Subject: Survey robot for our greenhouse

Dear design office,

Our university's greenhouse station needs one pipe-rail trolley robot a year for crop surveys. It runs on batteries along the heating pipes, looks at one side of the row with cameras, and has a lifting platform with a six-axis arm on it. Students will run and repair it, so they must be able to open the arm's joints and change a drive or a circuit board.

The pipes are 51 mm thick at 550 mm centres and lie within 1° of level. The crop leaves 0.9 m of width. At the row's end is a concrete path 3 m wide. There the machine leaves the pipes, stands wholly on the path and is pushed to the next row by two people at most. Our doors are 2.2 m high. Its own mass may be 600 kg. It should travel at 0.8 m/s or more, and stop by itself at the closed end of the pipes.

The platform must carry 4,460 N besides its fixed equipment. The arm's mounting face must go from 0.7 m or lower to 2.75 m or higher above the path. The arm handles 5 kg, reaches 0.7 m from its base axis and has an ISO 9409-1-50-4-M6 flange.

We have three depth cameras, 90 × 25 × 25 mm, with two M3 threads 45 mm apart. The lowest belongs at 1.6 m or below, the highest at 2.4 m or above, with at most 0.75 m between neighbours. Leaves mustn't brush them, and the highest must stand a sideways push of 100 N. Our 230 V computer, 140 × 420 × 430 mm with its handle, rides along too.

We want three hours of work per charge, in warm, damp air without hosing. Stop buttons belong at both ends. With a flat battery, someone on the floor must be able to lower the platform. Where parts close on each other, keep the 25 mm finger gap of ISO 13854.

Kind regards,
Greenhouse station

**Design reasoning**

**What the rows and the path ask for**

I estimate the machine at 500 kg. With 455 kg on the platform that makes 955 kg, or 9,370 N, and 2,342 N on each of four wheels if they share evenly. There are three kinds of motion to serve: along pipes, off them onto concrete, and sideways along the path.

**One roller for pipe and concrete**

Separate floor wheels would have to be lowered every time the trolley leaves a row. Instead, each roller has a 150 mm tread for the pipe, a 30° cone that guides it with 6 mm of play on each side, and a 221 mm flange that carries it on concrete. They are turned from PA6.

Concrete is the worst case for the axle, because the load then acts 193 mm outside the bearing. In a 35 mm shaft of C45 that gives 2,342 × 193 / 4,209 = 107 MPa, and about 127 MPa where the drive's keyway weakens it.

A 370 W worm gearmotor gives the driven axle 23 N·m, so 23 / 0.075 = 307 N at the tread, and 0.98 m/s on pipes. Rolling resistance, taken as 2%, asks 187 N at full load. A 1° climb adds 163 N. That is above the rated force but well under the motor's 747 N peak.

**Sideways without turning**

Steered wheels would have to turn a machine with a 2.75 m diagonal on a 3 m path, which leaves little over 0.1 m at each end. I choose two levers, each with two polyurethane wheels set across the travel direction. A hydraulic cylinder swings each lever down and lifts the flanges 20 mm off the floor. The forks move 15 mm along the wheels' axes as they swing under load, so each wheel floats 16 mm on its pin and its tyre needn't scrub.

**A lift that starts at 0.6 m**

A telescopic column under a 0.7 m mounting face needs at least four stages for 2.05 m of travel, even without overlap. A single scissor would need arms of about 3.1 m at the same final angle, on a 1.9 m chassis. Two scissor stages with 1.62 m arms raise the platform by 2,460 mm. The arms are S355 box tube, 70 × 30 × 4.

One cylinder pushes between the stages. It works hardest at the start, where the platform moves 7.7 times as fast as the rod. The load asks 4,460 × 7.7 = 34 kN. Platform, arm equipment and half the scissor, about 140 kg, add 11 kN. A 63 mm bore at 160 bar gives 3,117 × 16 = 49.9 kN, which leaves about 5 kN for friction.

Height costs stability. I estimate that the raised machine tips sideways at 14° empty and at 7.5° with the full load. A tilt switch therefore blocks lifting beyond 2°.

**Cameras above a low door**

The top camera stands at 2,730 mm, so the mast must get shorter for the doors. A telescopic mast would have to shorten the 1.7 m leaf shield as well. A hinge at 1,270 mm lets mast, cameras and shield fold as one, to about 1.90 m.

The mast is 30 × 60 slot profile, so brackets can be shifted. Two struts brace its lower half. A three-stage telescopic brace holds the upper half and is clamped by two knobs. A 100 N push at the top camera gives 146 N·m at the hinge, or about 2.3 kN in one cheek plate across the 62.5 mm between cheek and far edge. The shield is 3 mm ABS on aluminium ribs.

**Six joints that students can open**

A sealed bought arm would carry the load but can't be a teaching object. This one has three large and three small joints. In each, motor, 101:1 strain-wave gear, bearings and brake form a cartridge that leaves the housing from its output end. The circuit board lies under a cap on the other end.

Stretched out, the arm would touch the platform about 7° below level and, with the platform down, the console about 24° past upright. Turned to the right, it would strike the mast's brace, which with the platform down passes 0.31 m from the base axis at the shoulder's height. Turned to the left, it can then reach the computer. Its joints have no stops, so the controller must keep it off all four. These limits have to be worked out together with the console's place.

Stretched level, with the flange 0.96 m out at most, 5 kg asks 47 N·m of the shoulder, and the links add about 60. The gear allows 108 N·m on average and the joint 150 at peak, so hardly any average torque is left there. At the 0.7 m asked for, the payload needs only 34 N·m. The elbow needs about 45 N·m. The base turns about an upright axis and needs torque only to accelerate. At the first wrist joint the payload asks 5 × 9.81 × 0.141 = 6.9 N·m and the wrist itself under 2, against 11. A payload whose centre lies 50 mm in front of the flange asks 5 × 9.81 × 0.180 = 8.8 N·m, so up to 10.8 in all. That is too close to call until the wrist has been weighed. The other two wrist joints have shorter levers.

The motors give 160 and 35 N·m through the gears. At 150 N·m the upper arm tube's thin spigot bears 150,000 / 11,200 = 13 MPa. The gears' crossed roller bearings carry the tilting moment; their rating must be confirmed with the supplier. The brakes slip at 202 and 40 N·m, above the joints' peak torque, so a collision turns the joint before it breaks the gear.

**Making one machine**

For one a year I avoid dedicated tools where I can. Chassis, platform and console are mainly laser-cut and bent steel, welded and powder-coated. Scissor arms are sawn tube. Their bosses are bored in line after welding, because welding pulls them out of line. Shafts and pins are turned from bright bar and ground.

The arm's seven hollow housings are sand-cast in A356, with barrel walls of 5 and 4 mm and extra stock where seats are milled. Camera brackets and joint caps are sintered PA12, which needs no mould.

**Power, leads and stops**

Two 12 V, 110 Ah batteries hold 24 × 110 = 2.64 kWh. Using 80% of that allows 700 W for three hours at most, as lead batteries give less than their rated charge when emptied so fast. An inverter feeds computer, monitor and arm controller.

Leads climb along the scissor arms and cross the far knee in a free loop. Inside the arm, they run through the hollow gears. The tool's lidar camera has its own lead outside the arm, which limits the joints to half a turn each way while it is plugged in.

Stop buttons on the console, the far end and the arm's pendant open one circuit that cuts drives and valves. A laser looks for the pipe ahead and slows the trolley to 0.25 m/s. With 0.1 s to react, and the motor's peak force braking 955 kg at 0.78 m/s², that takes 0.10 + (0.98² − 0.25²) / (2 × 0.78) = 0.67 m of the 0.855 m available. An inductive sensor then stops it.

The console's end has the same two sensors, because on concrete the larger flange would give 1.45 m/s and someone on the path could be run down. When that laser loses the pipe, the console's front is still 0.71 m from the pipe's end, 0.04 m more than slowing takes. As the reaction time is assumed, this needs a trial at full load, and the laser must look farther ahead if it fails. The controller holds the trolley to 0.25 m/s unless the laser ahead and both inductive sensors see the pipe. Where one of these sees none, it reckons the speed on the flange.

**Building it and reaching the batteries**

The chassis is welded first, then gets levers, axles, hydraulics and batteries. The scissor stack is pinned together aside and lowered in, followed by platform, arm, deck equipment, console, mast and brace. The arm's joints are plugged up from above once all links are joined, and then capped.

For service, two plungers block the scissor's sliders and hold the platform at about 2.06 m, so the batteries lift out beneath it. A cover in the right skirt gives access to the hand pump and the lowering knob. A pull knob low on the console's end works the same valve through a cable.

**Check against the brief**

- **Pipes:** met for 51 mm pipes at 550 mm centres, with 6 mm of play on each side; the rollers fit this gauge only.
- **Width, path and doors:** met, at 0.79 m wide, 2.64 m long and 1.90 m high when folded.
- **Mass:** 500 kg is an estimate, to be weighed.
- **Speed:** met on level pipes at 0.98 m/s, but missed with a full load up a 1° slope, which exceeds the motor's rated force. So the gearmotor must be rated for at least 350 × 0.075 = 26.3 N·m at the same speed, and that duty is to be tested. At 3% rolling resistance instead of the assumed 2% it would be (281 + 163) × 0.075 = 33.3 N·m, so a pull test on the pipes must come before the order. The present motor ends 25 mm from the end skirt, so the fit of a longer one must be checked too. On concrete the trolley is held to 0.25 m/s.
- **Stopping at the pipe's end:** to be tested.
- **Pushing sideways:** about 98 N empty at 2% resistance; to be tested.
- **Platform load:** the cylinder gives 49.9 kN for the 34 + 11 = 45 kN asked, but friction may take the rest, so a full lift must prove it, or the bore must grow. The axles' fatigue at the keyway, with unevenly loaded wheels, is to be worked out; the scissor's strength and the tipping angles are to be tested.
- **Mounting face:** met with the machine on the path, from 624 to 3,084 mm.
- **Arm:** 5 kg met at 0.7 m with the load's centre at the flange, at no more than 34 + 60 = 94 of 108 N·m in the shoulder and 6.9 + 2 = 8.9 of 11 in the wrist; up to 50 mm in front of it, the wrist's weight decides; stretched right out, the shoulder's gear is at its limit for average torque. A 5 kg load also uses up the 50 N range of the force sensor behind the flange, though its stops bear 2,000 N, so one with a wider range must be chosen. Reach is met, with 817 mm to the wrist, and so is the flange standard, but the lidar must come off before another tool goes on.
- **Cameras:** met, at 1,402, 2,066 and 2,730 mm. The shield and the 100 N push are to be tested.
- **Computer:** met; it has its own cradle, 420 mm long inside and open at the top.
- **Three hours, and damp air:** to be tested. At rated power, computer, monitor and gearmotor alone draw 350 + 20 + 24 × 22 = 898 W, so the average draw must be worked out first, and larger batteries fitted if it is too high. Computer and inverter are the least protected, and need a ventilated housing against drips, with a small heater against condensation.
- **Stops, repair by students:** met, though changing a drive also means taking leads out of their plugs.
- **Lowering by hand:** met, on the path by the knob and in the row by the pull cable from the console's end, as (0.90 − 0.79) / 2 = 0.055 m beside the skirt keeps everyone from the knob there.
- **Finger gaps:** met beside the deck equipment, at 27 mm or more. Missed in the scissor, whose arms pass 10.5 mm apart and 13 mm from the platform's near end plate, and between the arm's shoulder and the console, at 230 − 217 = 13 mm, measured from the base axis to the console's back and to the edge of the shoulder's cap. Slow final lowering with a buzzer reduces the first risk but doesn't remove it. Because the arms also close right down on a cross tube, a guard that folds with the scissor must keep hands out on all sides, and open for the batteries. Whether its folds fit the 28 mm between platform and inverter is to be checked. The console must move 15 mm outward, which leaves 28 mm and makes the machine 11 mm longer, once the arm's limits are worked out for its new place.

**Open points**

The model that follows doesn't have these changes yet.

- Holding up its release: the finger gaps at the scissor and the console, and the arm's limits.
- To be settled before the drive is ordered: the stronger gearmotor, with its length and the rolling resistance.
- To be settled before the parts concerned are ordered or made: the force sensor's wider range, the housing for computer and inverter, the average power draw with the batteries' size, and the axles' fatigue.

design.py (build123d, millimetres) builds the pieces and their assembly, and ends with product, the parts list, where each made piece names the folder of its shop programs. Its other words: bodies: what moves as one, the first standing still; joins: how the copies of a body hold; joints: a tree, each at 0 in the pose drawn; flexible: thin and springy; stops: copies that meet at the end of a range; loops: pins that close a linkage; couples: gears, screws, belts and cables; rolls: how it runs on the floor; cables: drawn only; order: each copy with the way it comes from, and how far; show: about six seconds of the product at work; along: threaded on before the wire is fixed; carries: the load of its use; yearly: how many are made in a year; spec: the ratings, loads, sizes and flows of such a product; drives: what moves each axis; tools: tool points with their payload. Part 1 of 7:

FILE: design.py
"""Greenhouse pipe-rail survey robot: scissor-lift trolley, folding camera mast and six-axis arm."""

from collections import defaultdict
from functools import cache
from math import acos, asin, atan2, cos, degrees, hypot, radians, sin, sqrt, tan
from types import SimpleNamespace

from build123d import *


X, Y, Z = Vector(1, 0, 0), Vector(0, 1, 0), Vector(0, 0, 1)
SIDES = (-1, 1)
CUT = Mode.SUBTRACT
CLEAR = {2: 2.4, 3: 3.4, 4: 4.5, 5: 5.5, 6: 6.6, 8: 9, 10: 11, 12: 13.5}
PITCH = {2: 0.4, 3: 0.5, 4: 0.7, 5: 0.8, 6: 1, 8: 1.25, 10: 1.5, 12: 1.75, 16: 1.5, 22: 1.5}

# Chassis; its pieces have z = 0 on top of the deck and y = 0 on the console end
DECK_Z, DECK_T = 252, 4
SKIRT_T, END_T = 3, 5  # the end skirts carry the posts and the mast
CHASSIS_W, CHASSIS_H, BEVEL, SKIRT_RETURN = 780, 185, 35, 70
CHASSIS_L = 1900
BULKHEAD_Y, BULKHEAD_T, JACK_RIB = 740, 6, (40, 8)  # a rib leads the pull of each transfer jack into the bearing beams
HARNESS_HOLE, FEED_HOLE, SIGNAL_HOLE, BATTERY_HOLE, GROMMET_D = (-260, -125), (-225, -125), (-220, -26), (45, -22), 25
EDGE_HOLE, EDGE_SADDLES = (-318, -22), (140, 300, 480, 680)  # sensor leads along the deck's left edge, and the lowering cable along its right
BULKHEAD_HOLES = [FEED_HOLE, BATTERY_HOLE] + [(s * x, z) for x, z in (HARNESS_HOLE, SIGNAL_HOLE, EDGE_HOLE) for s in SIDES]
TRAY_W, TRAY_T, TRAY_DEPTH, TRAY_Y = 384, 3, 201, CHASSIS_L / 2
TRAY_L = CHASSIS_L - 2 * (BULKHEAD_Y + BULKHEAD_T)
TRAY_HOLES, TRAY_HOLE_Y = [(-1, -22), (-1, -70), (1, -42)], -185  # side and height of its cable ways
HATCHES = [(220, 65, 200), (220, 400, 700), (356, 746, 1154)]  # width, from, to
DECK_HOLES, STOP_LEAD_HOLE, SWITCH_LEAD_HOLE = [(-292, 440), (256, 640), (262, 930), (-318, 35)], (-290, 585), (-330, 1135)  # cable ways
FILLER_AT, FILLER_D, DECK_EARTH = (264, 1110), 50, (284, 660)
COVER_W, COVER_T, COVER_Y, LOCK_Y = 372, 2, (12, 1165), 32
COVER_SCREWS = [(s * 90, y) for s in SIDES for y in (370, 722)]
SIDE_WINDOW, SIDE_LAP, SIDE_Z = (200, 100), 15, -100  # to the hand pump and lowering knob on the right, and the controller's fuses on the left
SIDE_SCREWS = [(s * 107, k * 57) for s in SIDES for k in SIDES]
WELL_X, WELL_Z, WELL_W, WELL_H, WELL_D, WELL_T = 10, -83, 200, 110, 42, 2
KEY_AT, GAUGE_AT, SOCKET_AT = (-62, -3), (-3, -20), (63, 4)
GAUGE_SCREWS, SOCKET_SCREWS, DEVICE_D = [(-22, 0), (22, 0)], [(21 * s, 21 * k) for s in SIDES for k in SIDES], 22.5
CHARGE_FUSE_AT, CHARGE_FUSE_ANGLE, CHARGE_FUSE_SCREWS = (15, 12), 128, (-15, 15)
CHARGE_FUSE = (40, 16, 22)  # behind the panel, under the deck's first hatch
TAB_BOLTS = [(148, -153), (148, -50)]
REAR_STOP_AT, LOWERING_AT = (0, -45), (-EDGE_HOLE[0], -45)

# Running gear for pipe rail; on concrete it rolls on its flanges
GAUGE, PIPE_D, RAIL_PLAY, GUIDE_ANGLE = 550, 51, 6, 30  # the rollers' cones stand so far clear of the pipes on each side
AXLE_Y, LEVER_Y = 280, 480
BEAM_X, BEAM_W, BEAM_H, BEAM_T = 185, 50, 90, 6
BEAM_L, BEAM_Z, HOSE_WAY = BULKHEAD_Y - END_T, DECK_Z - DECK_T - BEAM_H, (610, -45)
BLOCK_X, BLOCK_FOOT, COLLAR = 157, 18, 7
SHAFT_PLAY, HUB_END, END_TAP, END_WASHER = 0.04, 347, (10, 26), (10.5, 45, 4)
SHORT_KEY, LONG_KEY, HUB_KEYWAY = (8, 7, 40, 4), (10, 8, 80, 5), 3.3  # DIN 6885 A: width, height, length, and depth in the shaft
# The cross shafts with their pillow blocks. The end washer clamps a lever's hub; on an axle it seats on the shaft, and only keeps the roller on.
# With the rated load on concrete an axle bears 107 MPa, and a lever's shaft 160 MPa
AXLE = SimpleNamespace(name="Axle", d=35, seat=30, seat_x=302, end=HUB_END, key=SHORT_KEY,
                       block="UCP 207", high=47.6, pitch=127, foot=(167, 48), body=46, insert=(-17.5, 25.4))
LEVER = SimpleNamespace(name="Lever", d=40, seat=35, seat_x=255, end=HUB_END - 0.5, key=LONG_KEY,
                        block="UCP 208", high=49.2, pitch=137, foot=(184, 54), body=48, insert=(-19, 30.2))
SHAFTS = {shaft.name: shaft for shaft in (AXLE, LEVER)}
AXLE_Z, LEVER_Z = BEAM_Z - AXLE.high, BEAM_Z - LEVER.high
TREAD_D, TREAD_X, GUIDE_D, FLANGE_D, FLANGE_X, FLANGE_T = 150, 195, 194, 2 * AXLE_Z, 335, 30
DRIVE_X, DRIVE_W, DRIVE_BOLTS, BRACKET_T, TORQUE_BUSH = 70, 84, [(-35, 60), (35, 60)], 6, (8.2, 20, 12)
TETHER, TETHER_X, TETHER_Z, TETHER_SCREWS, TETHER_POST = (20, 70, 0.5), 52, 44, (-5, 5), (25, 10)
LEVER_X, LEVER_T, LEVER_HUB_D, LEVER_FLAT, LEVER_SWING = 335, 10, 55, 3, 28
CASTOR_X, CASTOR_Y, PAD_Z, PAD_T, CASTOR_H, CASTOR_D = 343, 170, -21, 8, 108, 80
# While a lever lifts the trolley, its forks move 15 mm toward its shaft. So each wheel floats on its pin: the tyre stays put and
# the pin slides through its bush. Raised, the pin slopes by the lever's swing, and the wheel slides back against the inner leg
CASTOR_HUB, CASTOR_FLOAT, CASTOR_PIN_D, FORK_W = 36, 16, 16, 64
CASTOR_DROP, FORK_GAP = CASTOR_H - CASTOR_D / 2, CASTOR_HUB + CASTOR_FLOAT
CRANK_R, CRANK_X, CRANK_T, JACK_PIN_D, JACK_AT = 90, 15.5, 8, 16, (BULKHEAD_Y - 32, LEVER_Z + 88)
LUG_RIM = 11
JACK_LUG_W = JACK_PIN_D + 2 * LUG_RIM

# The trolley's sensors
SWITCH_D, SWITCH_L, SWITCH_HOLE, SWITCH_NUT = 12, 70, 12.5, (18, 6)  # inductive, M12 x 1
SWITCH_GAP = 1  # to flat steel that covers the whole face; the switch is sure to make at 3.2
LEVER_SWITCH_Y, LEVER_SWITCH_Z, LEVER_SWITCH_REACH, SWITCH_LUG = 625, -64, 33, (30, 6)  # it faces the side of the raised lever's arm
MAST_SWITCH, SWITCH_SHELF, SHELF_SCREWS, FLAG, FLAG_SCREWS = (-15, 55), 995, (-45, -20), (40, 20, 4), [(-13, 0), (13, 0)]
SHELF_W = 24  # narrower than the mast, so that the hinge cheek swings past it
SENSOR_FOOT, RAIL_SENSOR, RAIL_SENSOR_AT = 5, (55, 40, 27), (-GAUGE / 2, -164)  # width, height, and half the pitch of its screws
ANGLE_SENSOR, ANGLE_SENSOR_X = (40, 28, 38), -75
# From the mast's far face a laser looks down on the right pipe, 1110 ahead of the driven axle and 855 ahead of the rail sensor
RANGE_SENSOR, RANGE_Z, RANGE_DIP, RANGE_ARM, RANGE_T, RANGE_SCREWS = (42, 45, 30), DECK_Z + 180, 30, 58, 4, (-45, -20)
# At the console's end a second one stands on a riser, and looks down on the left pipe, 855 ahead of the rail sensor there
RISER_H, RISER_SCREWS = 196, (-258, -226)

# Fixings of the leads under the deck
CABLE_CLIP_REACH, CABLE_CLIP_SCREW, CABLE_CLIP_FOOT = 20, 19, 4  # its loop's middle off the face, and its screw beside that
BEAM_CLIPS, FEED_CLIPS, FEED_Z, FUSE_CLIPS = (180, 330, 480), (-110, 55, 210), -114, (-78, 78)
ENCODER_WAY, ENCODER_SADDLES, SIGNAL_SADDLE, RAIL_LEAD_SADDLES = (370, -26), (-240, -120, -10), 690, (1300, 1450, 1600, 1750)
SOCKET_SADDLE, CONSOLE_SADDLE, STOP_SADDLE, VALVE_SADDLE, TILT_SADDLE = (-55, -42), (-62, -120), (-80, 1820), (290, -42), -140

# Supply and hydraulics
BATTERY, LEDGE = (175, 353, 190), (10, 12)
BATTERY_CLAMP, CLAMP_BOLTS, CLAMP_Y, BATTERY_STOP = (30, 15, 3, 320), (-110, 110), BATTERY[1] / 2 + 10, (10, 300)
PACK_BOLTS, PACK_Z = (-41, 41), -100
CONTROLLER_BOLTS = [(y, z) for y in (-120, 120) for z in (-150, -70)]
FUSE_AT, FUSE_SCREWS = (0, -150), (-45, 45)

# Scissor lift: two stages, whose arms lie level when it is down
PIVOT_Y, PIVOT_Z, RISE = 105, DECK_Z + 25, 110
SPAN, LIFT = 1616, 2460
TUBE_W, TUBE_H, TUBE_WALL, OVERHANG = 30, 70, 4, 24
ARM_MITRE = 50  # lets the upper arms swing clear of the end plate
OUTER_X, INNER_X, CHEEK_T = 167, 126.5, 3
BOSS_D, BOSS_L, TIE_D, TIE_WALL, PIN_D, PIN_PLAY = 40, 37, 30, 2, 25, 0.06
BUSH_D, BUSH_L, BUSH_FLANGE = 28, 15, 1.5
CLIP_D, CLIP_T = 23.9, 1.2  # DIN 471
LUG_X, LUG_T = OUTER_X + BOSS_L / 2 + BUSH_FLANGE + 0.5, 8
CHANNEL_W, CHANNEL_H, CHANNEL_T, CHANNEL_Y = 20, 50, 3, (972, 1762)
SLIDER, SLIDER_X = (14.5, 70, 43.5), LUG_X + 1.5
RAM_FOOT, RAM_HEAD = (375, DECK_Z + 47), (1277, DECK_Z + 250)
RAM_BEAM, RAM_BEAM_Y, RAM_FOOT_X, RAM_LUG_T = (100, 40, 4), 285, 31, 10
RAM_HEAD_X = INNER_X - TUBE_W / 2 - LUG_T
KEEPER_T, KEEPER_Y, KEEPER_SCREWS = 4, (-31, -8.6), [(-23, -11), (-23, 11)]  # keeps a ram pin from turning, as DIN 15058
KNEE_BLOCK_L = 110
PROP_Y, PROP_D, PROP_STROKE, PROP_BOLTS = 1510, 16, 15, [(24, -26), (24, 26)]  # pushed in, the props hold the platform at 2060 over the open hatch
PLATFORM_W, PLATFORM_H, PLATFORM_T, PLATFORM_Z = 420, 100, 3, DECK_Z + 297
PLATFORM_Y, PLATFORM_L, PLATFORM_HOLES, PLATFORM_EARTH = 62, 1740, [(-62, 380), (62, 380)], (0, 1470)
SADDLE_REACH, HARNESS_DROP = 15, 63  # cables run so far off an arm's side, and so far below and above the far knee
LOWER_SADDLES, UPPER_SADDLES = (240, 740, 1240, 1735), (300, 830, 1594, 1735)
HOSE_X, HOSE_SADDLES, HOSE_INBOARD = 205, (500, 760), 85
BOND_Y, BOND_Z, DECK_BOND, PLATFORM_BOND = (35, -660), 22, (-215, 200), (-104, 220)  # earth studs beside an arm's middle and near its end
END_W, END_H, END_SCREWS = 364, 212, [(21, -22), (21, -82)]

# Console on its posts
POST_X, POST_D, POST_WALL, POST_Z = 203, 33.7, 2.6, (DECK_Z - 208, DECK_Z + 640)
TAB_T, GUARD_T = 5, 2
POST_Y = -TAB_T - POST_D / 2
LOW_TAB, HIGH_TAB = (128, -179, -26), (111, 208, 344)  # inner edge, from, to
GUARD_BOLTS = [(166, 226), (124, 274), (166, 326)]
BAR_Z, BAR_H, BAR_T = DECK_Z + 476, 20, 6
CONSOLE_W, CONSOLE_FACE, CONSOLE_Y, CONSOLE_H, CONSOLE_T = 440, 372, (-105, -75, 22), 97, 2
RAIL_D, RAIL_WALL, RAIL_TOP, RAIL_BEND = 26.9, 3.2, 178, 65
RAIL_Y, SPIGOT_L, SPIGOT_SCREW = POST_Y - 30, 80, 50  # the rail stands ahead of the posts, with 38 of finger room to the monitor
STOP_AT, SELECTOR_AT, SPEED_AT, HORN_AT, BUTTON_Z, STOP_PLATE = (33, -82), (-102, -82), (100, -82), (138, -82), 55, (42, 1.5)
BUZZER_AT = (60, -5)
CONSOLE_CABLE_AT = (-160, -30)
TYPE_PLATE, TYPE_Z, TYPE_SCREWS = (110, 62, 1), 50, [(x, z) for x in (-50, 50) for z in (-26, 26)]
BACK_T, BACK_SCREWS = 3, [(s * 205, z) for s in SIDES for z in (20, 77)]
MONITOR, MONITOR_Z = (386, 22, 218), 208
VESA = [(x, z) for x in (-37.5, 37.5) for z in (-37.5, 37.5)]  # VESA 75
PENDANT, PENDANT_Y, PENDANT_Z, PENDANT_SCREWS = (300, 50, 231), -100, DECK_Z + 312, (-90, 90)
CLAMP_X, ACTION_AT = -50, (42, -18, 222)
TIE_Z, TIE_ANGLE, STRAP_Z, WIDE_TIE_Z, COIL_R, COIL_X = (-10, 66), -40, 360, 458, 47, -229

# Equipment on the deck. The platform's skirts come down 30 beside the computer, and stop 28 beside and 27 above the inverter:
# ISO 13854 asks 25 for a finger
BOX, BOX_AT, BOX_T = (125, 245, 90), (-322, 248), 1.5
BOX_SCREWS, BOX_TAB_Z, USB_AT, LAMP_AT, PEEP_AT, LEADS_AT = [(0, -30), (0, 100)], 14, (10, 22), (48, 28), (36, 28), (30, 30)
BOARD, BOARD_T, BOARD_Y = (100, 70), 1.6, -84
ENCODER_PLUG, SERIAL_PLUG, LAMP_PLUG = 22, -18, (40, -4)
BOARD_HOLES, BOARD_SPACER = [(x, y) for x in (-45, 45) for y in (-30, 10)], 13
INVERTER, INVERTER_AT, INVERTER_SCREWS = (52, 340, 170), (264, 405), (-181, 181)
COMPUTER, COMPUTER_AT, CRADLE_H, CRADLE_T = (140, 420, 395), (-310, 895), 130, 3
CRADLE_SCREWS, COMPUTER_SCREWS = [(0, -130), (0, 130)], [(-55, 25), (55, 25)]

# Mast of 30-series slot profile; its pieces have x = 0 on its middle and y = 0 on its near face
PROFILE, SLOT_W, SLOT_LIP, SLOT_DEPTH, CORE_D = 30, 8.2, 2.2, 9, 6.8
MAST_X, MAST_FOOT, HINGE_Z, MAST_TOP = 294, DECK_Z - 76, DECK_Z + 1018, DECK_Z + 2688
SLOTS = (-PROFILE / 2, PROFILE / 2)
PEG_D, PEG_L, PEG_LEAD, PEG_LAND, PEG_WAIST = CORE_D + 0.04, 8, 0.5, 1, 4  # the mast cap's pegs, as pressed into the cores
STATIONS = [DECK_Z + 486 + 664 * k for k in range(4)]
MAST_BOLTS, BASE_BOLTS, BASE_X = (-62, -22), (-220, 0, MAST_X), (-306, MAST_X + PROFILE)
CROSS_FOOT, CROSS_ANGLE, SIDE_TOP, SIDE_ANGLE, GUSSET_T = -262, 60, DECK_Z + 875, 40, 3
CROSS_TOP = MAST_FOOT + (MAST_X - PROFILE - CROSS_FOOT) * tan(radians(CROSS_ANGLE))
SIDE_FOOT = CHASSIS_L - (SIDE_TOP - DECK_Z) / tan(radians(SIDE_ANGLE))
STRUT_SCREWS, POST_SCREWS, FOOT_SCREWS = (50, 85), (-60, 10), [(22, 0), (22, 55)]
HINGE_Y, KNUCKLE_D, LEAF_T, LEAF_SCREWS = -10, 18, 8, (-30, -78)
HINGE_CHEEK_T, CHEEK_SCREWS, LOCK_AT = 5, (20, 50), -57
LOCK_SCREW = 14  # a set screw, so far above each knob, keeps its nut in place while the knob is slack
BRACE_X, BRACE_FOOT, BRACE_HEAD = 300, (75, DECK_Z + 40), (-32, DECK_Z + 2118)
BRACE_TUBES, BRACE_WALL = [(50, -20, 1015), (40, 820, 1865), (30, 1635, 2762)], 2  # width, from, to
BRACE_SLIDES = (778, 775)  # together they let the mast lie level
SLEEVE_L, SLEEVE_RIM, KNOB_DROP, KNOB_PAD = 76, 4, 48, (30, 40, 6)
RIVET_D, RIVET_DROP = 4, 20
PRESSURE_T, BUFFER_T = 2.5, 10
STRUT_SADDLES, MAST_SADDLES = (150, 900), (1400, 1600, 2150)
SHOE_T, SHOE_SCREWS, HEAD_SCREWS = 4, [(24, -17), (24, 17)], (46, 80)
RIBS, RIB_T, RIB_TAB = [DECK_Z + z for z in (1032, 1512, 2140, 2650)], 2, 28
SHIELD_Z, SHIELD_T = (DECK_Z + 948, DECK_Z + 2655), 3
SHIELD_KNEE, SHIELD_ANGLE, SHIELD_RUN, SHIELD_LIP = (24, 317), 40, 400, 55
RIB_SCREWS, RIB_SIDE_SCREW = (120, 340), 130
CAMERA, CAMERA_STAND, CAMERA_EARS, CAMERA_SCREWS, EAR_T = (25, 25, 90), 22, (-55, 55), (-22.5, 22.5), 6  # RealSense D435i
TRACKER_Z, TRACKER_SCREWS = DECK_Z + 360, (-25, 25)  # RealSense T265

# Arm frame and arm controller on the platform
CROSS_Y, CROSS_L, LONG_X, LONG_Y = (180, 330), 410, 180, (345, 1790)
FRAME_TIE_Y, CORNER, CORNER_T, CORNER_SCREW = 1440, 28, 4, 17
CROSS_BOLTS, LONG_BOLTS = (-175, 0, 175), (400, 1000, 1600)
ARM_AT = (105, sum(CROSS_Y) / 2)  # at any lift and turn, the shoulder's cap passes the console by 13 mm
ADAPTER, ADAPTER_SCREWS = (190, 180, 15), [(x, y) for x in (-78, 78) for y in (-75, 75)]
CABINET, CABINET_Y, CABINET_FEET = (475, 268, 423), 1635, (-146, 146)
ROUTER, ROUTER_Y, ROUTER_SCREWS = (44, 110, 30), 480, (-64, 64)
USB_HUB, USB_HUB_Y, USB_HUB_SCREWS = (28, 90, 22), 640, (-54, 54)

SHOULDER_H, UPPER_ARM, FOREARM, WRIST_OFFSET, WRIST_DROP, FLANGE_REACH = 162.5, 425, 392.2, 133.3, 99.7, 99.6
SHOULDER_BRANCH, ELBOW_DEPTH, ELBOW_NECK, RIM_TILT, RATIO = 74, 67.5, 85, 12, 101
FOOT_D, FOOT_PCD, FOOT_T, FOOT_SEAT = 149, 132, 12, 15
TOOL_D, TOOL_PCD, TOOL_PILOT, TOOL_T = 63, 50, 31.5, 10  # ISO 9409-1-50-4-M6
SENSOR_D, SENSOR_T, SENSOR_PILOT, SENSOR_ANGLES = 58, 11, (20, 2), (22.5, 112.5, 202.5, 270)  # the force sensor fits one way only
TOOL_WEB, TOOL_BOARD_R, TOOL_BOARD_SCREWS = 4, 32, [(0, -28), (0, 28)]
SENSOR_SINK = (7.5, 4.5)  # seats of the screws that hold the flange on the sensor
TOOL_SOCKETS = {"bus": (-17, 0), "tool": (14, 0), "sensor": (0, -16)}
DOWEL_D, DOWEL_L, DOWEL_BACK, ODD_SCREW = 4, 8, 10, 10  # they clock the tubes, and each output flange in its socket
ARM_STRAPS, LIDAR_LEAD_D = (ARM_AT[1] + 210, ARM_AT[1] + 610), 4.5
LIDAR_D, LIDAR_T, LIDAR_Y, LIDAR_STAND, LIDAR_SCREWS = 61, 26, 56, 16, (-9, 9)  # RealSense L515
# The two joint sizes: radii
LARGE = SimpleNamespace(
    name="Large", r=60, wall=5, axis=63.5, rim=113, top=140, crown=15, branch=58, room=48.5, land=56, socket=51, band=13, collar=2,
    neck=44, neck_end=85, neck_bore=40, neck_room=37.5, tube=43, spigot=25, blend=12,
    flange=54, bolts=50, bolt=4, count=6, flange_z=(1, 11, 15, 25), gear=43, gear_end=46, output=34, output_end=16, wave=(31.3, 31, 45),
    out_bolts=26, out_bolt=5, web=5, radial=4, sleeve=45.5, stator=(42.5, 27, 58, 84), bearing=(25, 37, 7), bearing_name="6805", journal=14.5,
    rear=(88, 97), wire=(9, 7.5), hub=(13, 13), star=(24, 4), stroke=4, ring=19, coil=(15, 14, 11), posts=38, board=44, board_flat=44,
    motor=(26, 20), inlet=(23, -19), outlet=(34, 0), lead=2, lead_hole=7)
SMALL = SimpleNamespace(
    name="Small", r=39, wall=4, axis=50, rim=83, top=109, crown=12, branch=37.5, room=30.5, land=36.5, socket=33, band=10, collar=1.5,
    neck=37.5, neck_end=62, neck_bore=33, neck_room=30.5, tube=37.5, spigot=20, blend=0,
    flange=35, bolts=31.5, bolt=3, count=4, flange_z=(1, 8, 11, 19), gear=25, gear_end=29, output=20, output_end=11, wave=(17.3, 20, 28),
    out_bolts=15, out_bolt=4, web=4, radial=3, sleeve=27.5, stator=(24.5, 15.5, 38, 56), bearing=(17, 26, 5), bearing_name="6803", journal=10,
    rear=(59, 66), wire=(6, 4.5), hub=(8.5, 9), star=(13, 3), stroke=2.3, ring=11.5, coil=(10, 10, 10), posts=23.5, board=33, board_flat=27,
    motor=(16.5, 13), inlet=(18, -15), outlet=(21.5, -1.5), lead=1.5, lead_hole=5.5)
SIZES = {size.name: size for size in (LARGE, SMALL)}
FOOT_H = SHOULDER_H - LARGE.axis
WRIST_2_BRANCH = WRIST_OFFSET - SMALL.axis - (SHOULDER_BRANCH - ELBOW_DEPTH)
WRIST_3_BRANCH = WRIST_DROP - SMALL.axis
TOOL_L = FLANGE_REACH - SMALL.axis
POST_ANGLES, COIL_ANGLE, ENCODER_ANGLE, HEAD_ANGLE, TOOTH_ANGLE = (75, 180, 285), 128, 155, 232, 30
SPACER_L, GUIDE_T, NOTCH_D, SOCKET_IN = (13, 8), 1.5, 6, 10  # the spacers under the board, and those under and over the guide
ENCODER_H, ENCODER_WALL, ENCODER_EARS, COLLAR_H, COLLAR_WALL = 6, 6.5, 7.5, 6.5, 3  # output encoder, outward from its tube
GASKET_T, GASKET_GAP, LIP_H, LIP_SQUEEZE = 2, 1.35, 1.5, 0.3
SLIP_RING_T, WAVE_GAP = 0.5, 0.6
PLUG_H, SIGNAL_PLUG_H, SOCKET_H = 17.5, 6.3, 8.5  # Micro-Fit and JST SH sockets on the joint boards with their plugs in, and the first without


# ---------------------------------------------------------------- Features


def aim(point, z_dir, x_dir=None):
    """The place whose z axis points along z_dir."""
    return Plane(Vector(point), x_dir=x_dir, z_dir=z_dir).location


def about(half, middle=0):
    return middle - half, middle + half


def polar(r, angle, z=0):
    return Vector(r * cos(radians(angle)), r * sin(radians(angle)), z)


def outline(points, plane=Plane.XY):
    """A sketch through corners (u, v), or (u, v, radius) where they are round."""
    with BuildSketch(plane) as sketch:
        Polygon(*[p[:2] for p in points], align=None)
        for u, v, r in (p for p in points if len(p) == 3 and p[2]):
            fillet(sketch.vertices().sort_by_distance((u, v, 0))[0], r)
    return sketch.sketch


def corners(u, v, r=0):
    return [(u[0], v[0], r), (u[1], v[0], r), (u[1], v[1], r), (u[0], v[1], r)]


def mirrored(half):
    """A whole outline from its right half."""
    return half + [(-p[0], *p[1:]) for p in reversed(half)]


def strip(path, t, r):
    """Corners of a bent strip, t thick on the left of its path, with inner radius r unless a point gives its own."""
    spots = [Vector(*p[:2]) for p in path]
    ways = [(b - a).normalized() for a, b in zip(spots, spots[1:])]
    right, left = [], []
    for point, spot, before, after in zip(path, spots, [ways[0]] + ways, ways + [ways[-1]]):
        inner, turning = point[2] if len(point) == 3 else r, before.cross(after).Z
        radii = (0, 0) if abs(turning) < 1e-9 else (inner + t, inner) if turning > 0 else (inner, inner + t)
        beside = spot + Z.cross(before + after) * (t / (1 + before.dot(after)))
        right.append((spot.X, spot.Y, radii[0]))
        left.append((beside.X, beside.Y, radii[1]))
    return right + left[::-1]


def slab(points, along, span, mode=Mode.ADD):
    """Extrudes an outline over a span of an axis; its corners are (y, z), (x, z) or (x, y)."""
    plane = {"x": Plane.YZ.offset(span[0]), "y": Plane.XZ.offset(-span[0]), "z": Plane.XY.offset(span[0])}[along]
    extrude(outline(points, plane), span[1] - span[0], dir={"x": X, "y": Y, "z": Z}[along], mode=mode)


def block(x, y, z, r=0, along="z", mode=Mode.ADD):
    """A block between limits, its edges along one axis rounded."""
    u, v, span = {"x": (y, z, x), "y": (x, z, y), "z": (x, y, z)}[along]
    slab(corners(sorted(u), sorted(v), r), along, sorted(span), mode)


def rods(d, points, along, length, mode=Mode.ADD):
    with Locations(*[aim(p, along) for p in points]):
        Cylinder(d / 2, length, align=(Align.CENTER, Align.CENTER, Align.MIN), mode=mode)


def holes(d, points, along, depth):
    rods(d, points, along, depth, CUT)


def turned(profile, mode=Mode.ADD):
    """Revolves (radius, z) corners about z."""
    revolve(outline(profile, Plane.XZ), Axis.Z, mode=mode)


def ring(inner, outer, z0, z1, edge=0, mode=Mode.ADD):
    """A ring between two radii, its edges chamfered."""
    if edge:
        turned([(inner, z0 + edge), (inner + edge, z0), (outer - edge, z0), (outer, z0 + edge),
                (outer, z1 - edge), (outer - edge, z1), (inner + edge, z1), (inner, z1 - edge)], mode)
    else:
        turned(corners((inner, outer), (z0, z1)), mode)


def flange(start, end, up, t, height, r=None):
    """Bends a flange up from an edge of a sheet; the edge lies on the face away from up, with the sheet on its left."""
    start, end, r = Vector(start), Vector(end), r or t
    run = (end - start).normalized()
    plane = Plane(start, x_dir=run.cross(up), z_dir=-run)
    extrude(outline(strip([(-t, 0), (r + t, 0), (r + t, height)], t, r), plane), (end - start).length, dir=run)


def tray(w, l, h, t):
    """An open box folded from one sheet, its floor's underside on z = 0."""
    a, b = w / 2 - 2 * t, l / 2 - 2 * t
    block(about(a), about(b), (0, t))
    rim = [(-a, -b, 0), (a, -b, 0), (a, b, 0), (-a, b, 0)]
    for start, end in zip(rim, rim[1:] + rim[:1]):
        flange(start, end, Z, t, h)
    for s in SIDES:
        block((s * (w / 2 - t), s * w / 2), about(l / 2), (2 * t, h))
        block(about(w / 2 - t - 0.6), (s * (l / 2 - t), s * l / 2), (2 * t, h))


def slot(length, width, plane, depth, mode=CUT):
    with BuildSketch(plane) as sketch:
        SlotOverall(length, width)
    extrude(sketch.sketch, depth, dir=plane.z_dir, mode=mode)


def hexagon(flats, z0, z1, mode=Mode.ADD):
    slab([tuple(polar(flats / sqrt(3), 60 * k))[:2] for k in range(6)], "z", (z0, z1), mode)


def keyway(bore, key, z0, z1):
    """DIN 6885 hub keyway toward +x."""
    block((0, bore / 2 + HUB_KEYWAY), about(key[0] / 2), (z0, z1), mode=CUT)


def threads(d, points, along, depth, male=False, pitch=None):
    return [{"male": male, "d": d, "pitch": pitch or PITCH[d], "from": list(Vector(p)), "to": list(Vector(p) + along * depth)} for p in points]


# ---------------------------------------------------------------- Standard parts

HEADS = {"ISO4762": {2: (3.8, 2), 3: (5.5, 3), 4: (7, 4), 5: (8.5, 5), 6: (10, 6), 8: (13, 8), 10: (16, 10)},
         "ISO7380": {3: (5.7, 1.65), 4: (7.6, 2.2), 5: (9.5, 2.75), 6: (10.5, 3.3)},
         "ISO10642": {3: (6.72, 1.86), 4: (8.96, 2.48), 6: (13.44, 3.72)},
         "ISO4017": {6: (10, 4), 8: (13, 5.3), 10: (16, 6.4), 12: (18, 7.5)}}
NUTS = {5: (8, 4.7, 6.2), 6: (10, 5.2, 7), 8: (13, 6.8, 9.2), 10: (16, 8.4, 11.4), 12: (18, 10.8, 14.4)}
WELD_NUTS, WELD_HOLE = {5: (10, 4), 6: (11, 5), 8: (14, 6.5), 10: (17, 8), 12: (19, 10)}, {5: 7, 6: 8, 8: 10.5, 10: 12.5, 12: 14.8}  # DIN 929
CLINCH_HOLE, CLINCH_NUTS = {3: 4.2, 4: 5.4, 6: 8.7}, {3: (6.3, 1.5), 4: (7.9, 2), 6: (11, 4)}
WASHERS = {4: (4.3, 9, 0.8), 6: (6.4, 12, 1.6), 8: (8.4, 16, 1.6), 10: (10.5, 20, 2)}
HEAVY_WASHER = (13, 30, 6)  # DIN 7349 M12


@cache
def make_screw(standard, d, length):
    across, high = HEADS[standard][d]
    with BuildPart() as screw:
        rods(d, [(0, 0, 0)], -Z, length)
        if standard == "ISO4017":
            hexagon(across, 0, high)
        elif standard == "ISO10642":
            turned([(0, 0), (0, -high), (d / 2, -high), (across / 2, 0)])
            hexagon(0.62 * d, -0.4 * d, 0, CUT)
        else:
            crown = 0.1 * d if standard == "ISO4762" else 0.8 * high
            turned([(0, 0), (across / 2, 0), (across / 2, high, crown), (0, high)])
            hexagon(0.62 * d, 0.45 * high, high, CUT)
    return screw.part


@cache
def make_nut(d):
    flats, high, overall = NUTS[d]
    with BuildPart() as nut:
        hexagon(flats, 0, high)
        rods(0.9 * flats, [(0, 0, 0)], Z, overall)
        holes(d, [(0, 0, 0)], Z, overall)
    return nut.part


@cache
def make_weld_nut(d):
    """Its collar centres it in the sheet's hole."""
    flats, high = WELD_NUTS[d]
    with BuildPart() as nut:
        hexagon(flats, 0, high)
        rods(WELD_HOLE[d] - 0.04, [(0, 0, 0)], -Z, 0.7)
        holes(d, [(0, 0, high)], -Z, high + 0.7)
    return nut.part


@cache
def make_clinch_nut(d):
    across, high = CLINCH_NUTS[d]
    with BuildPart() as nut:
        ring(d / 2, across / 2, 0, high)
        ring(d / 2, CLINCH_HOLE[d] / 2, -0.9, 0)
    return nut.part


@cache
def make_washer(bore, outside, t):
    with BuildPart() as washer:
        ring(bore / 2, outside / 2, 0, t)
    return washer.part


@cache
def make_dowel(d, length):
    with BuildPart() as dowel:
        turned([(0, 0), (0.4 * d, 0), (d / 2, 0.1 * d), (d / 2, length - 0.1 * d), (0.4 * d, length), (0, length)])
    return dowel.part


@cache
def make_circlip(groove, t):
    """DIN 471, without its eyes for the pliers"""
    with BuildPart() as clip:
        ring(groove / 2, 0.62 * groove, 0, t)
        block((0, groove), about(0.06 * groove), (0, t), mode=CUT)
    return clip.part


@cache
def make_set_screw(d, length):
    with BuildPart() as screw:
        turned([(0, 0), (0, -length), (0.4 * d, -length), (d / 2, 0.1 * d - length), (d / 2, 0)])
        hexagon(d / 2, -0.4 * d, 0, CUT)
    return screw.part


@cache
def make_key(width, high, length):
    with BuildPart() as key:
        slot(length, width, Plane.XY, high, Mode.ADD)
    return key.part


@cache
def make_slot_nut(pitch=0):
    """Slides along y in a slot of the profile, whose face is z = 0. With a pitch it has a second thread, for a set screw."""
    with BuildPart() as nut:
        slab(mirrored([(3.9, -0.8), (3.9, -SLOT_LIP), (8, -SLOT_LIP), (8, -4.3), (4.5, -8)]), "y", (-8, pitch + 8))
        holes(6, [(0, y, 0) for y in {0, pitch}], -Z, 8)
    return nut.part


@cache
def make_corner_bracket():
    """Its legs lie along +x and +y."""
    with BuildPart() as bracket:
        slab([(0, 0), (CORNER, 0), (CORNER, CORNER_T), (CORNER_T, CORNER), (0, CORNER)], "z", about(CORNER / 2))
        block((CORNER_T, CORNER), (CORNER_T, CORNER), about(CORNER / 2 - 3), mode=CUT)
        holes(CLEAR[6], [(CORNER_SCREW, 0, 0)], Y, CORNER_T)
        holes(CLEAR[6], [(0, CORNER_SCREW, 0)], X, CORNER_T)
    return bracket.part


@cache
def make_push_rivet():
    with BuildPart() as rivet:
        turned([(0, -4.2), (RIVET_D / 2 - 0.3, -4.2), (RIVET_D / 2 + 0.03, -3.8), (RIVET_D / 2 + 0.03, 0), (4.5, 0), (4.5, 1.6, 1.2), (0, 1.6)])
    return rivet.part


@cache
def make_spacer(length):
    """Hexagon spacer M3, stud below and tapped hole above."""
    with BuildPart() as spacer:
        hexagon(5, 0, length)
        rods(3, [(0, 0, 0)], -Z, 6)
        holes(3, [(0, 0, length)], -Z, 7)
    return spacer.part


@cache
def make_grommet(t, d=GROMMET_D):
    hole = d / 2
    with BuildPart() as grommet:
        turned([(hole - 2, -2), (hole + 2, -2), (hole + 2, 0), (hole, 0), (hole, t), (hole + 2, t), (hole + 2, t + 2), (hole - 2, t + 2)])
    return grommet.part


@cache
def make_tube_plug(w, h):
    """Ribbed, and pushed in flush with the end of a tube whose bore is w by h"""
    with BuildPart() as plug:
        block(about(w / 2 + 0.02), about(h / 2 + 0.02), (-12, 0), 1.5)
        block(about(w / 2 - 2), about(h / 2 - 2), (-12, -2), 1, mode=CUT)
    return plug.part


@cache
def make_round_plug(d, length, head, over):
    """Its ribs stand over a bore of d, whose mouth is z = 0"""
    r = (d + over) / 2
    with BuildPart() as plug:
        turned([(0, 1.5), (head / 2, 1.5), (head / 2, 0), (r, 0), (r, 1 - length), (r - 1, -length), (r - 2.5, -length), (r - 2.5, -0.5), (0, -0.5)])
    return plug.part


@cache
def make_cable_saddle():
    """Bonded on at z = 0; the cables pass along y"""
    with BuildPart() as saddle:
        block(about(11), about(10), (0, 2), 2)
        block(about(11), about(5), (0, SADDLE_REACH + 7), 3, "y")
        block(about(9.5), about(5), about(5.5, SADDLE_REACH), 2, "y", CUT)
    return saddle.part


@cache
def make_cable_clip(d):
    """Screwed on at z = 0; its lined loop closes round the cables, which pass along y"""
    with BuildPart() as clip:
        block((-3, CABLE_CLIP_SCREW + 6), about(6), (0, CABLE_CLIP_FOOT))
        block(about(3), about(6), (0, CABLE_CLIP_REACH))
        rods(d + 4, [(0, -6, CABLE_CLIP_REACH)], Y, 12)
        holes(d, [(0, -6, CABLE_CLIP_REACH)], Y, 12)
        holes(CLEAR[5], [(CABLE_CLIP_SCREW, 0)], Z, CABLE_CLIP_FOOT)
    return clip.part


@cache
def make_strap(r, lead_r, reach, width, span=0, t=1):
    """Round a tube along z, round the leads that lie against it at x = reach, and perhaps round a second tube at x = -span."""
    angle = degrees(acos((r - lead_r) / reach))
    with BuildPart() as strap:
        for more, mode in ((t, Mode.ADD), (0, CUT)):
            with BuildSketch(Plane.XY.offset(-width / 2)):
                with BuildLine():
                    big = ThreePointArc(*[polar(r + more, a) for a in (angle, 180, -angle)])
                    small = ThreePointArc(*[polar(lead_r + more, a) + X * reach for a in (angle, 0, -angle)])
                    for end in (0, 1):
                        Line(big @ end, small @ end)
                make_face()
                if span:
                    with Locations((-span / 2, 0)):
                        SlotCenterToCenter(span, 2 * (r + more))
            extrude(amount=width, dir=Z, mode=mode)
    return strap.part


@cache
def make_earth_stud():
    with BuildPart() as stud:
        turned([(0, 0), (5, 0), (5, 1), (2.5, 1), (2.5, 10.5), (2, 11), (0, 11)])
    return stud.part


@cache
def make_earth_lug():
    """Its barrel points along +x"""
    with BuildPart() as lug:
        ring(2.65, 5, 0, 1)
        block((4, 10), about(2), (0, 1))
        block((8, 16), about(2), (0, 4), 1.5, "x")
    return lug.part


@cache
def make_gland():
    with BuildPart() as gland:
        rods(16, [(0, 0, 0)], -Z, 8)
        hexagon(19, 0, 3.5)
        turned([(0, 3.5), (7.6, 3.5), (7.6, 5.5), (10.6, 5.5), (10.6, 25, 4), (0, 25)])
        holes(9, [(0, 0, -8)], Z, 33)
    return gland.part


@cache
def make_plain_nut(d, flats, high):
    with BuildPart() as nut:
        hexagon(flats, 0, high)
        holes(d, [(0, 0, 0)], Z, high)
    return nut.part


@cache
def make_star_knob(d, stud, length):
    with BuildPart() as knob:
        turned([(0, 0), (0.26 * d, 0), (0.26 * d, 0.3 * d), (d / 2, 0.38 * d), (d / 2, 0.62 * d, 0.08 * d), (0, 0.66 * d)])
        holes(0.3 * d, [polar(0.58 * d, 60 * k) for k in range(6)], Z, d)
        rods(stud, [(0, 0, 0)], -Z, length)
    return knob.part


# ---------------------------------------------------------------- Chassis


def shifted(at, points):
    return [(at[0] + u, at[1] + v) for u, v in points]


SHOE_X, CHANNEL_X = BRACE_TUBES[0][0] / 2 + 0.5, PLATFORM_W / 2 - PLATFORM_T
DECK_NUTS = {
    5: COVER_SCREWS + shifted(INVERTER_AT, [(0, y) for y in INVERTER_SCREWS]),
    6: shifted(COMPUTER_AT, CRADLE_SCREWS) + shifted((MAST_X + PROFILE, SIDE_FOOT), FOOT_SCREWS)
    + [(BRACE_X + s * (SHOE_X + x), BRACE_FOOT[0] + y) for s in SIDES for x, y in SHOE_SCREWS]
    + [(s * (CHANNEL_X + x), PROP_Y + y) for s in SIDES for x, y in PROP_BOLTS],
    8: [(0, LOCK_Y)]}


@cache
def make_deck():
    w, r = CHASSIS_W / 2, 2 * END_T
    with BuildPart() as deck:
        slab(mirrored([(w - BEVEL, 0, r), (w, BEVEL, r), (w, CHASSIS_L - BEVEL, r), (w - BEVEL, CHASSIS_L, r)]), "z", (-DECK_T, 0))
        for width, start, end in HATCHES:
            block(about(width / 2), (start, end), (-DECK_T, 0), 4, mode=CUT)
        holes(GROMMET_D, [*DECK_HOLES, STOP_LEAD_HOLE, SWITCH_LEAD_HOLE], -Z, DECK_T)
        holes(FILLER_D, [FILLER_AT], -Z, DECK_T)
        holes(4, shifted(BOX_AT, BOX_SCREWS), -Z, DECK_T)
        for d, points in DECK_NUTS.items():
            holes(WELD_HOLE[d], points, -Z, DECK_T)
    return deck.part


def end_skirt():
    w = CHASSIS_W / 2
    path = [(-w, SKIRT_RETURN), (-w, BEVEL), (BEVEL - w, 0), (w - BEVEL, 0), (w, BEVEL), (w, SKIRT_RETURN)]
    slab(strip(path, END_T, END_T), "z", (-CHASSIS_H, -DECK_T))


@cache
def make_front_skirt():
    with BuildPart() as skirt:
        end_skirt()
        block(about(WELL_W / 2, WELL_X), (0, END_T), about(WELL_H / 2, WELL_Z), 3, "y", CUT)
        holes(WELD_HOLE[10], [(s * x, 0, z) for s in SIDES for x, z in TAB_BOLTS], Y, END_T)
        holes(WELD_HOLE[6], [(-MAST_X - SLOTS[0], 0, RISER_H + z) for z in RISER_SCREWS], Y, END_T)
        holes(DEVICE_D, [(LOWERING_AT[0], 0, LOWERING_AT[1])], Y, END_T)
        holes(5, [(x, 0, RAIL_SENSOR_AT[1]) for x in about(RAIL_SENSOR[2], RAIL_SENSOR_AT[0])], Y, END_T)
    return skirt.part


MAST_FIXINGS = [(MAST_X + x, z) for x in SLOTS for z in MAST_BOLTS]
BASE_FIXINGS = [(x, MAST_FOOT - DECK_Z - PROFILE / 2) for x in BASE_BOLTS]


@cache
def make_rear_skirt():
    with BuildPart() as skirt:
        end_skirt()
        holes(CLEAR[6], [(-x, 0, z) for x, z in MAST_FIXINGS + BASE_FIXINGS], Y, END_T)
        holes(DEVICE_D, [(REAR_STOP_AT[0], 0, REAR_STOP_AT[1])], Y, END_T)
        holes(5, [(x, 0, RAIL_SENSOR_AT[1]) for x in about(RAIL_SENSOR[2], -RAIL_SENSOR_AT[0])], Y, END_T)
    return skirt.part


@cache
def make_side_skirt():
    with BuildPart() as skirt:
        block(about(SKIRT_T / 2), (SKIRT_RETURN, CHASSIS_L - SKIRT_RETURN), (-CHASSIS_H, -DECK_T))
        block(about(SKIRT_T / 2), about(SIDE_WINDOW[0] / 2, TRAY_Y), about(SIDE_WINDOW[1] / 2, SIDE_Z), 8, "x", CUT)
        holes(CLINCH_HOLE[4], [(-SKIRT_T / 2, *p) for p in shifted((TRAY_Y, SIDE_Z), SIDE_SCREWS)], X, SKIRT_T)
    return skirt.part


@cache
def make_side_cover():
    with BuildPart() as cover:
        block(*[about(side / 2 + SIDE_LAP) for side in SIDE_WINDOW], (0, COVER_T), 8)
        holes(CLEAR[4], SIDE_SCREWS, Z, COVER_T)
    return cover.part


@cache
def make_bulkhead():
    w, drop = CHASSIS_W / 2 - SKIRT_T, TRAY_W / 2 + 5
    with BuildPart() as bulkhead:
        slab(mirrored([(w, -DECK_T), (w, -CHASSIS_H), (drop + 20, -CHASSIS_H), (drop, -TRAY_DEPTH - 5)]), "y", (0, BULKHEAD_T))
        holes(GROMMET_D, [(x, 0, z) for x, z in BULKHEAD_HOLES], Y, BULKHEAD_T)
        holes(5, [(FUSE_AT[0] + x, 0, FUSE_AT[1]) for x in FUSE_SCREWS], Y, BULKHEAD_T)
        holes(5, [(x, 0, FEED_Z + CABLE_CLIP_SCREW) for x in FEED_CLIPS] + [(x, 0, FUSE_AT[1] - CABLE_CLIP_SCREW) for x in FUSE_CLIPS], Y, BULKHEAD_T)
    return bulkhead.part


@cache
def make_switch_lug():
    """Hangs from the deck beside a lever; its switch is the origin"""
    w, t = SWITCH_LUG
    with BuildPart() as lug:
        slab(mirrored([(w / 2, -DECK_T - LEVER_SWITCH_Z), (w / 2, -w / 2, 8)]), "x", (0, t))
        holes(SWITCH_HOLE, [(0, 0, 0)], X, t)
    return lug.part


@cache
def make_jack_rib():
    w, t = JACK_RIB
    with BuildPart() as rib:
        block(about(BEAM_X - BEAM_T), about(w / 2), about(t / 2))
    return rib.part


@cache
def make_battery_tray():
    w = TRAY_W / 2
    with BuildPart() as part:
        slab(strip([(-w, -DECK_T), (-w, -TRAY_DEPTH), (w, -TRAY_DEPTH), (w, -DECK_T)], TRAY_T, TRAY_T), "y", about(TRAY_L / 2))
        holes(WELD_HOLE[6], [(x, s * CLAMP_Y, -TRAY_DEPTH) for x in CLAMP_BOLTS for s in SIDES], Z, TRAY_T)
        holes(CLEAR[10], [(w, y, PACK_Z) for y in PACK_BOLTS], -X, TRAY_T)
        holes(CLEAR[6], [(-w, y, z) for y, z in CONTROLLER_BOLTS], X, TRAY_T)
        for s, z in TRAY_HOLES:
            holes(GROMMET_D, [(s * w, TRAY_HOLE_Y, z)], X * -s, TRAY_T)
    return part.part


@cache
def make_battery_stop():
    side, length = BATTERY_STOP
    with BuildPart() as stop:
        block(about(side / 2), about(length / 2), about(side / 2))
    return stop.part


@cache
def make_battery_clamp():
    """An angle that stands on the tray and presses on the batteries' foot ledge"""
    w, h, t, length = BATTERY_CLAMP
    with BuildPart() as clamp:
        slab([(0, 0), (0, -h), (-t, -h), (-t, -t), (-w, -t), (-w, 0)], "x", about(length / 2))
        holes(CLEAR[6], [(x, -10, 0) for x in CLAMP_BOLTS], -Z, t)
    return clamp.part


BLOCK_BOLTS = [*about(AXLE.pitch / 2, AXLE_Y), *about(LEVER.pitch / 2, LEVER_Y)]


@cache
def make_bearing_beam(side):
    """An angle under the deck that carries two pillow blocks"""
    section = [(0, 0), (0, BEAM_H), (-BEAM_T, BEAM_H), (-BEAM_T, BEAM_T), (-BEAM_W, BEAM_T), (-BEAM_W, 0)]
    on_web = lambda y, z: (0, y - END_T, BEAM_H + DECK_T + z)
    with BuildPart() as beam:
        slab([(side * x, z) for x, z in section], "y", (0, BEAM_L))
        holes(WELD_HOLE[12], [(side * (BLOCK_X - BEAM_X), y - END_T, 0) for y in BLOCK_BOLTS], Z, BEAM_T)
        holes(GROMMET_D, [on_web(*way) for way in (HOSE_WAY, ENCODER_WAY)], X * -side, BEAM_T)
        holes(5, [on_web(y, HOSE_WAY[1] + CABLE_CLIP_SCREW) for y in BEAM_CLIPS], X * -side, BEAM_T)
    return beam.part


@cache
def make_drive_bracket():
    """Holds the gearmotor against turning, through two rubber bushes that let it follow the axle; z = 0 is the axle"""
    with BuildPart() as bracket:
        slab(mirrored([(52, 42, 8), (60, BEAM_H + AXLE.high)]), "x", about(BRACKET_T / 2))
        holes(TORQUE_BUSH[1], [(-BRACKET_T / 2, y, z) for y, z in DRIVE_BOLTS], X, BRACKET_T)
    return bracket.part


TETHER_POST_L = BEAM_H + AXLE.high - TETHER_Z - TETHER[2]

@cache
def make_tether_post():
    with BuildPart() as post:
        block(*[about(side / 2) for side in TETHER_POST], (0, TETHER_POST_L))
        holes(4, [(x, 0) for x in TETHER_SCREWS], Z, 12)
    return post.part


@cache
def make_encoder_tether():
    """Stiff along y, so that the encoder can't turn, and soft across, so that it rides on the axle"""
    w, reach, t = TETHER
    with BuildPart() as tether:
        block(about(w / 2), (-6, reach + 6), (0, t), 2)
        holes(CLEAR[4], [(x, y) for x in TETHER_SCREWS for y in (0, reach)], Z, t)
    return tether.part


@cache
def make_service_cover():
    with BuildPart() as cover:
        block(about(COVER_W / 2), COVER_Y, (0, COVER_T), 8)
        holes(CLEAR[5], COVER_SCREWS, Z, COVER_T)
        holes(CLEAR[8], [(0, LOCK_Y)], Z, COVER_T)
    return cover.part


@cache
def make_cover_lock():
    with BuildPart() as lock:
        turned([(0, -12), (4, -12), (4, 0), (14, 0), (14, 2), (10, 5), (0, 5)])
        block(about(7), about(1), (2.5, 5), mode=CUT)
    return lock.part


WELL_NUTS = shifted(GAUGE_AT, GAUGE_SCREWS) + shifted(SOCKET_AT, SOCKET_SCREWS)
WELL_SCREWS = [Vector(CHARGE_FUSE_AT) + polar(s, CHARGE_FUSE_ANGLE) for s in CHARGE_FUSE_SCREWS]


@cache
def make_switch_well():
    """The recessed panel; z points out of the chassis."""
    with BuildPart() as well:
        tray(WELL_W + 2 * WELL_T, WELL_H + 2 * WELL_T, WELL_D, WELL_T)
        holes(DEVICE_D, [KEY_AT], Z, WELL_T)
        holes(16, [GAUGE_AT], Z, WELL_T)
        holes(36, [SOCKET_AT], Z, WELL_T)
        holes(CLINCH_HOLE[4], WELL_NUTS, Z, WELL_T)
        holes(CLEAR[3], WELL_SCREWS, Z, WELL_T)
    return well.part


def device_body(head_d, head_h):
    """A control for a 22.5 mm panel hole, IEC 60947-5-1; the panel's face is z = 0."""
    turned([(0, -32), (10, -32), (10, -14), (11, -14), (11, 0), (head_d / 2, 0), (head_d / 2, head_h, 1), (0, head_h)])


@cache
def make_key_switch():
    with BuildPart() as switch:
        device_body(28, 12)
        rods(14, [(0, 0, 12)], Z, 12)
        block(about(10), (-30, 24), (22, 34), 6)
    return switch.part


@cache
def make_stop_button():
    with BuildPart() as button:
        device_body(25, 22)
        turned([(0, 22), (12, 22), (19, 28), (19, 35, 3), (0, 37)])
    return button.part


@cache
def make_stop_plate():
    side, t = STOP_PLATE
    with BuildPart() as plate:
        block(about(side / 2), about(side / 2), (0, t), 2)
        holes(DEVICE_D, [(0, 0)], Z, t)
    return plate.part


@cache
def make_rotary_switch():
    with BuildPart() as switch:
        device_body(28, 10)
        turned([(0, 10), (13, 10), (12, 24, 2), (0, 24)])
        block(about(2.5), about(12), (22, 28), 1)
    return switch.part


@cache
def make_push_button():
    with BuildPart() as button:
        device_body(28, 5)
        turned([(0, 5), (10, 5), (10, 8, 1.5), (0, 8)])
    return button.part


@cache
def make_buzzer():
    with BuildPart() as buzzer:
        device_body(28, 6)
        holes(3, [polar(7, 60 * k, 6) for k in range(6)], -Z, 2)
    return buzzer.part


@cache
def make_lowering_pull():
    """Its knob leaves 25 for the fingers behind it"""
    with BuildPart() as pull:
        device_body(28, 6)
        turned([(0, 6), (5, 6), (5, 31), (20, 31, 3), (20, 43, 4), (0, 43)])
    return pull.part


@cache
def make_charge_gauge():
    with BuildPart() as gauge:
        slab(mirrored([(14, -13, 5), (33, 0, 6), (14, 13, 5)]), "z", (0, 3))
        block(about(15), about(7), (3, 6), 2)
        block(about(13), about(5), (5.4, 6), 1, mode=CUT)
        rods(15, [(0, 0, 0)], -Z, 25)
        holes(CLEAR[4], GAUGE_SCREWS, Z, 3)
    return gauge.part


@cache
def make_charge_socket():
    with BuildPart() as socket:
        block(about(27), about(27), (0, 4), 4)
        turned([(0, -25), (17.5, -25), (17.5, 0), (22, 0), (22, 26), (25, 26), (25, 32, 3), (0, 34)])
        block(about(11), (20, 34), (12, 32), 3)
        slab([(-13, -20), (0, -33, 4), (13, -20)], "z", (26, 29))
        holes(CLEAR[4], SOCKET_SCREWS, Z, 4)
    return socket.part


@cache
def make_charge_fuse():
    """A holder whose cap pulls off, between its two terminals"""
    length, w, h = CHARGE_FUSE
    with BuildPart() as fuse:
        block(about(length / 2), about(w / 2), (0, h), 3)
        block(about(9), about(5), (h, h + 6), 2)
        holes(3, [(x, 0) for x in CHARGE_FUSE_SCREWS], Z, 6)
    return fuse.part


# ---------------------------------------------------------------- Running gear


def keyseats(shaft, middle=None):
    """Diameter, place and key of the seat at each end, and of one at middle."""
    ends = [(shaft.seat, s * (shaft.seat_x + HUB_END) / 2, shaft.key) for s in SIDES]
    return ends if middle is None else [*ends, (shaft.d, middle, LONG_KEY)]


@cache
def make_cross_shaft(name, middle=None):
    """Along z, with a keyed seat and a tapped hole at each end."""
    shaft = SHAFTS[name]
    r, seat, shoulder, end = (shaft.d - SHAFT_PLAY) / 2, shaft.seat / 2 - 0.01, shaft.seat_x, shaft.end
    half = [(r, shoulder - 0.5), (r - 0.5, shoulder), (seat, shoulder), (seat, end - 1), (seat - 1, end), (0, end)]
    with BuildPart() as part:
        turned(half + [(x, -z) for x, z in reversed(half)])
        for s in SIDES:
            holes(END_TAP[0], [(0, 0, s * end)], Z * -s, END_TAP[1])
        for d, at, (width, high, length, depth) in keyseats(shaft, middle):
            slot(length, width, Plane((d / 2 - depth, 0, at), x_dir=Z, z_dir=X), high)
    return part.part


GUIDE_X = round(GAUGE / 2 + RAIL_PLAY + PIPE_D / 2 * tan(radians(45 - GUIDE_ANGLE / 2)), 1)


@cache
def make_rail_roller():
    """z runs outward from the trolley's middle. Its cone guides it on the pipe, and its flange carries it on concrete."""
    tread, guide, rim, bore, seat, outer = TREAD_D / 2, GUIDE_D / 2, FLANGE_D / 2, AXLE.d / 2 + 0.1, AXLE.seat / 2 + 0.03, FLANGE_X + FLANGE_T
    cone, recess = GUIDE_X + (guide - tread) * tan(radians(GUIDE_ANGLE)), END_WASHER[1] / 2 + 3
    with BuildPart() as roller:
        turned([(bore + 1, TREAD_X), (tread - 1, TREAD_X), (tread, TREAD_X + 1), (tread, GUIDE_X, 3), (guide, cone, 3), (guide, FLANGE_X, 3), (rim - 3, FLANGE_X),
                (rim, FLANGE_X + 3), (rim, outer - 3), (rim - 3, outer), (recess, outer), (recess, HUB_END, 1), (seat, HUB_END),
                (seat, AXLE.seat_x + 0.5), (seat + 0.5, AXLE.seat_x), (bore, AXLE.seat_x), (bore, TREAD_X + 1)])
        keyway(AXLE.seat, AXLE.key, TREAD_X, HUB_END)
    return roller.part


@cache
def make_pillow_block(name):
    """Housing and outer ring; the shaft runs along z, and the foot lies toward +y."""
    shaft = SHAFTS[name]
    (length, width), sole = shaft.foot, shaft.high
    with BuildPart() as housing:
        block(about(length / 2), (sole - BLOCK_FOOT, sole), about(width / 2), 8, "y")
        slab(mirrored([(shaft.body + 1, sole - BLOCK_FOOT), (shaft.body - 1, 0)]), "z", about(15))
        rods(2 * shaft.body, [(0, 0, -15)], Z, 30)
        holes(shaft.d + 2 * COLLAR, [(0, 0, -width / 2)], Z, width)
        for x in about(shaft.pitch / 2):
            slot(20, 17, Plane((x, sole, 0), x_dir=X, z_dir=-Y), BLOCK_FOOT)
    return housing.part


HUB_SCREW, COLLAR_SCREW = DRIVE_W / 2 + 6, 7.5


def insert_screw(shaft):
    return shaft.insert[1] - 5


def set_screw_way(shaft, z):
    """From the shaft outward along -x."""
    return threads(6, [(-shaft.d / 2, 0, z)], -X, COLLAR)


def screwed_hub(shaft, z0, z1, screw):
    """The turning part of a bought unit, with its set screw at z = screw."""
    ring(shaft.d / 2, shaft.d / 2 + COLLAR - 0.05, z0, z1, 0.5)
    holes(6, [(0, 0, screw)], -X, shaft.d)


@cache
def make_pillow_insert(name):
    shaft = SHAFTS[name]
    with BuildPart() as insert:
        screwed_hub(shaft, *shaft.insert, insert_screw(shaft))
    return insert.part


@cache
def make_gearmotor():
    """Worm gearbox on the axle, which runs along x, with its motor and brake toward +y."""
    with BuildPart() as case:
        block(about(DRIVE_W / 2), about(60), (-58, 84), 14, "x")
        rods(112, [(0, 60, 50)], Y, 14)
        rods(100, [(0, 74, 50)], Y, 140)
        rods(88, [(0, 214, 50)], Y, 36)
        block((-70, -40), (110, 170), (30, 70), 4, "x")
        holes(AXLE.d + 2 * COLLAR, [(-DRIVE_W / 2, 0, 0)], X, DRIVE_W)
        holes(8, [(-DRIVE_W / 2, y, z) for y, z in DRIVE_BOLTS], X, 16)
    return case.part


@cache
def make_gearmotor_hub():
    with BuildPart() as hub:
        screwed_hub(AXLE, -DRIVE_W / 2, HUB_SCREW + 6, HUB_SCREW)
        keyway(AXLE.d, LONG_KEY, -DRIVE_W, DRIVE_W)
    return hub.part


ENCODER_SCREWS = [(TETHER_X - DRIVE_X + x, 0, TETHER_Z) for x in TETHER_SCREWS]
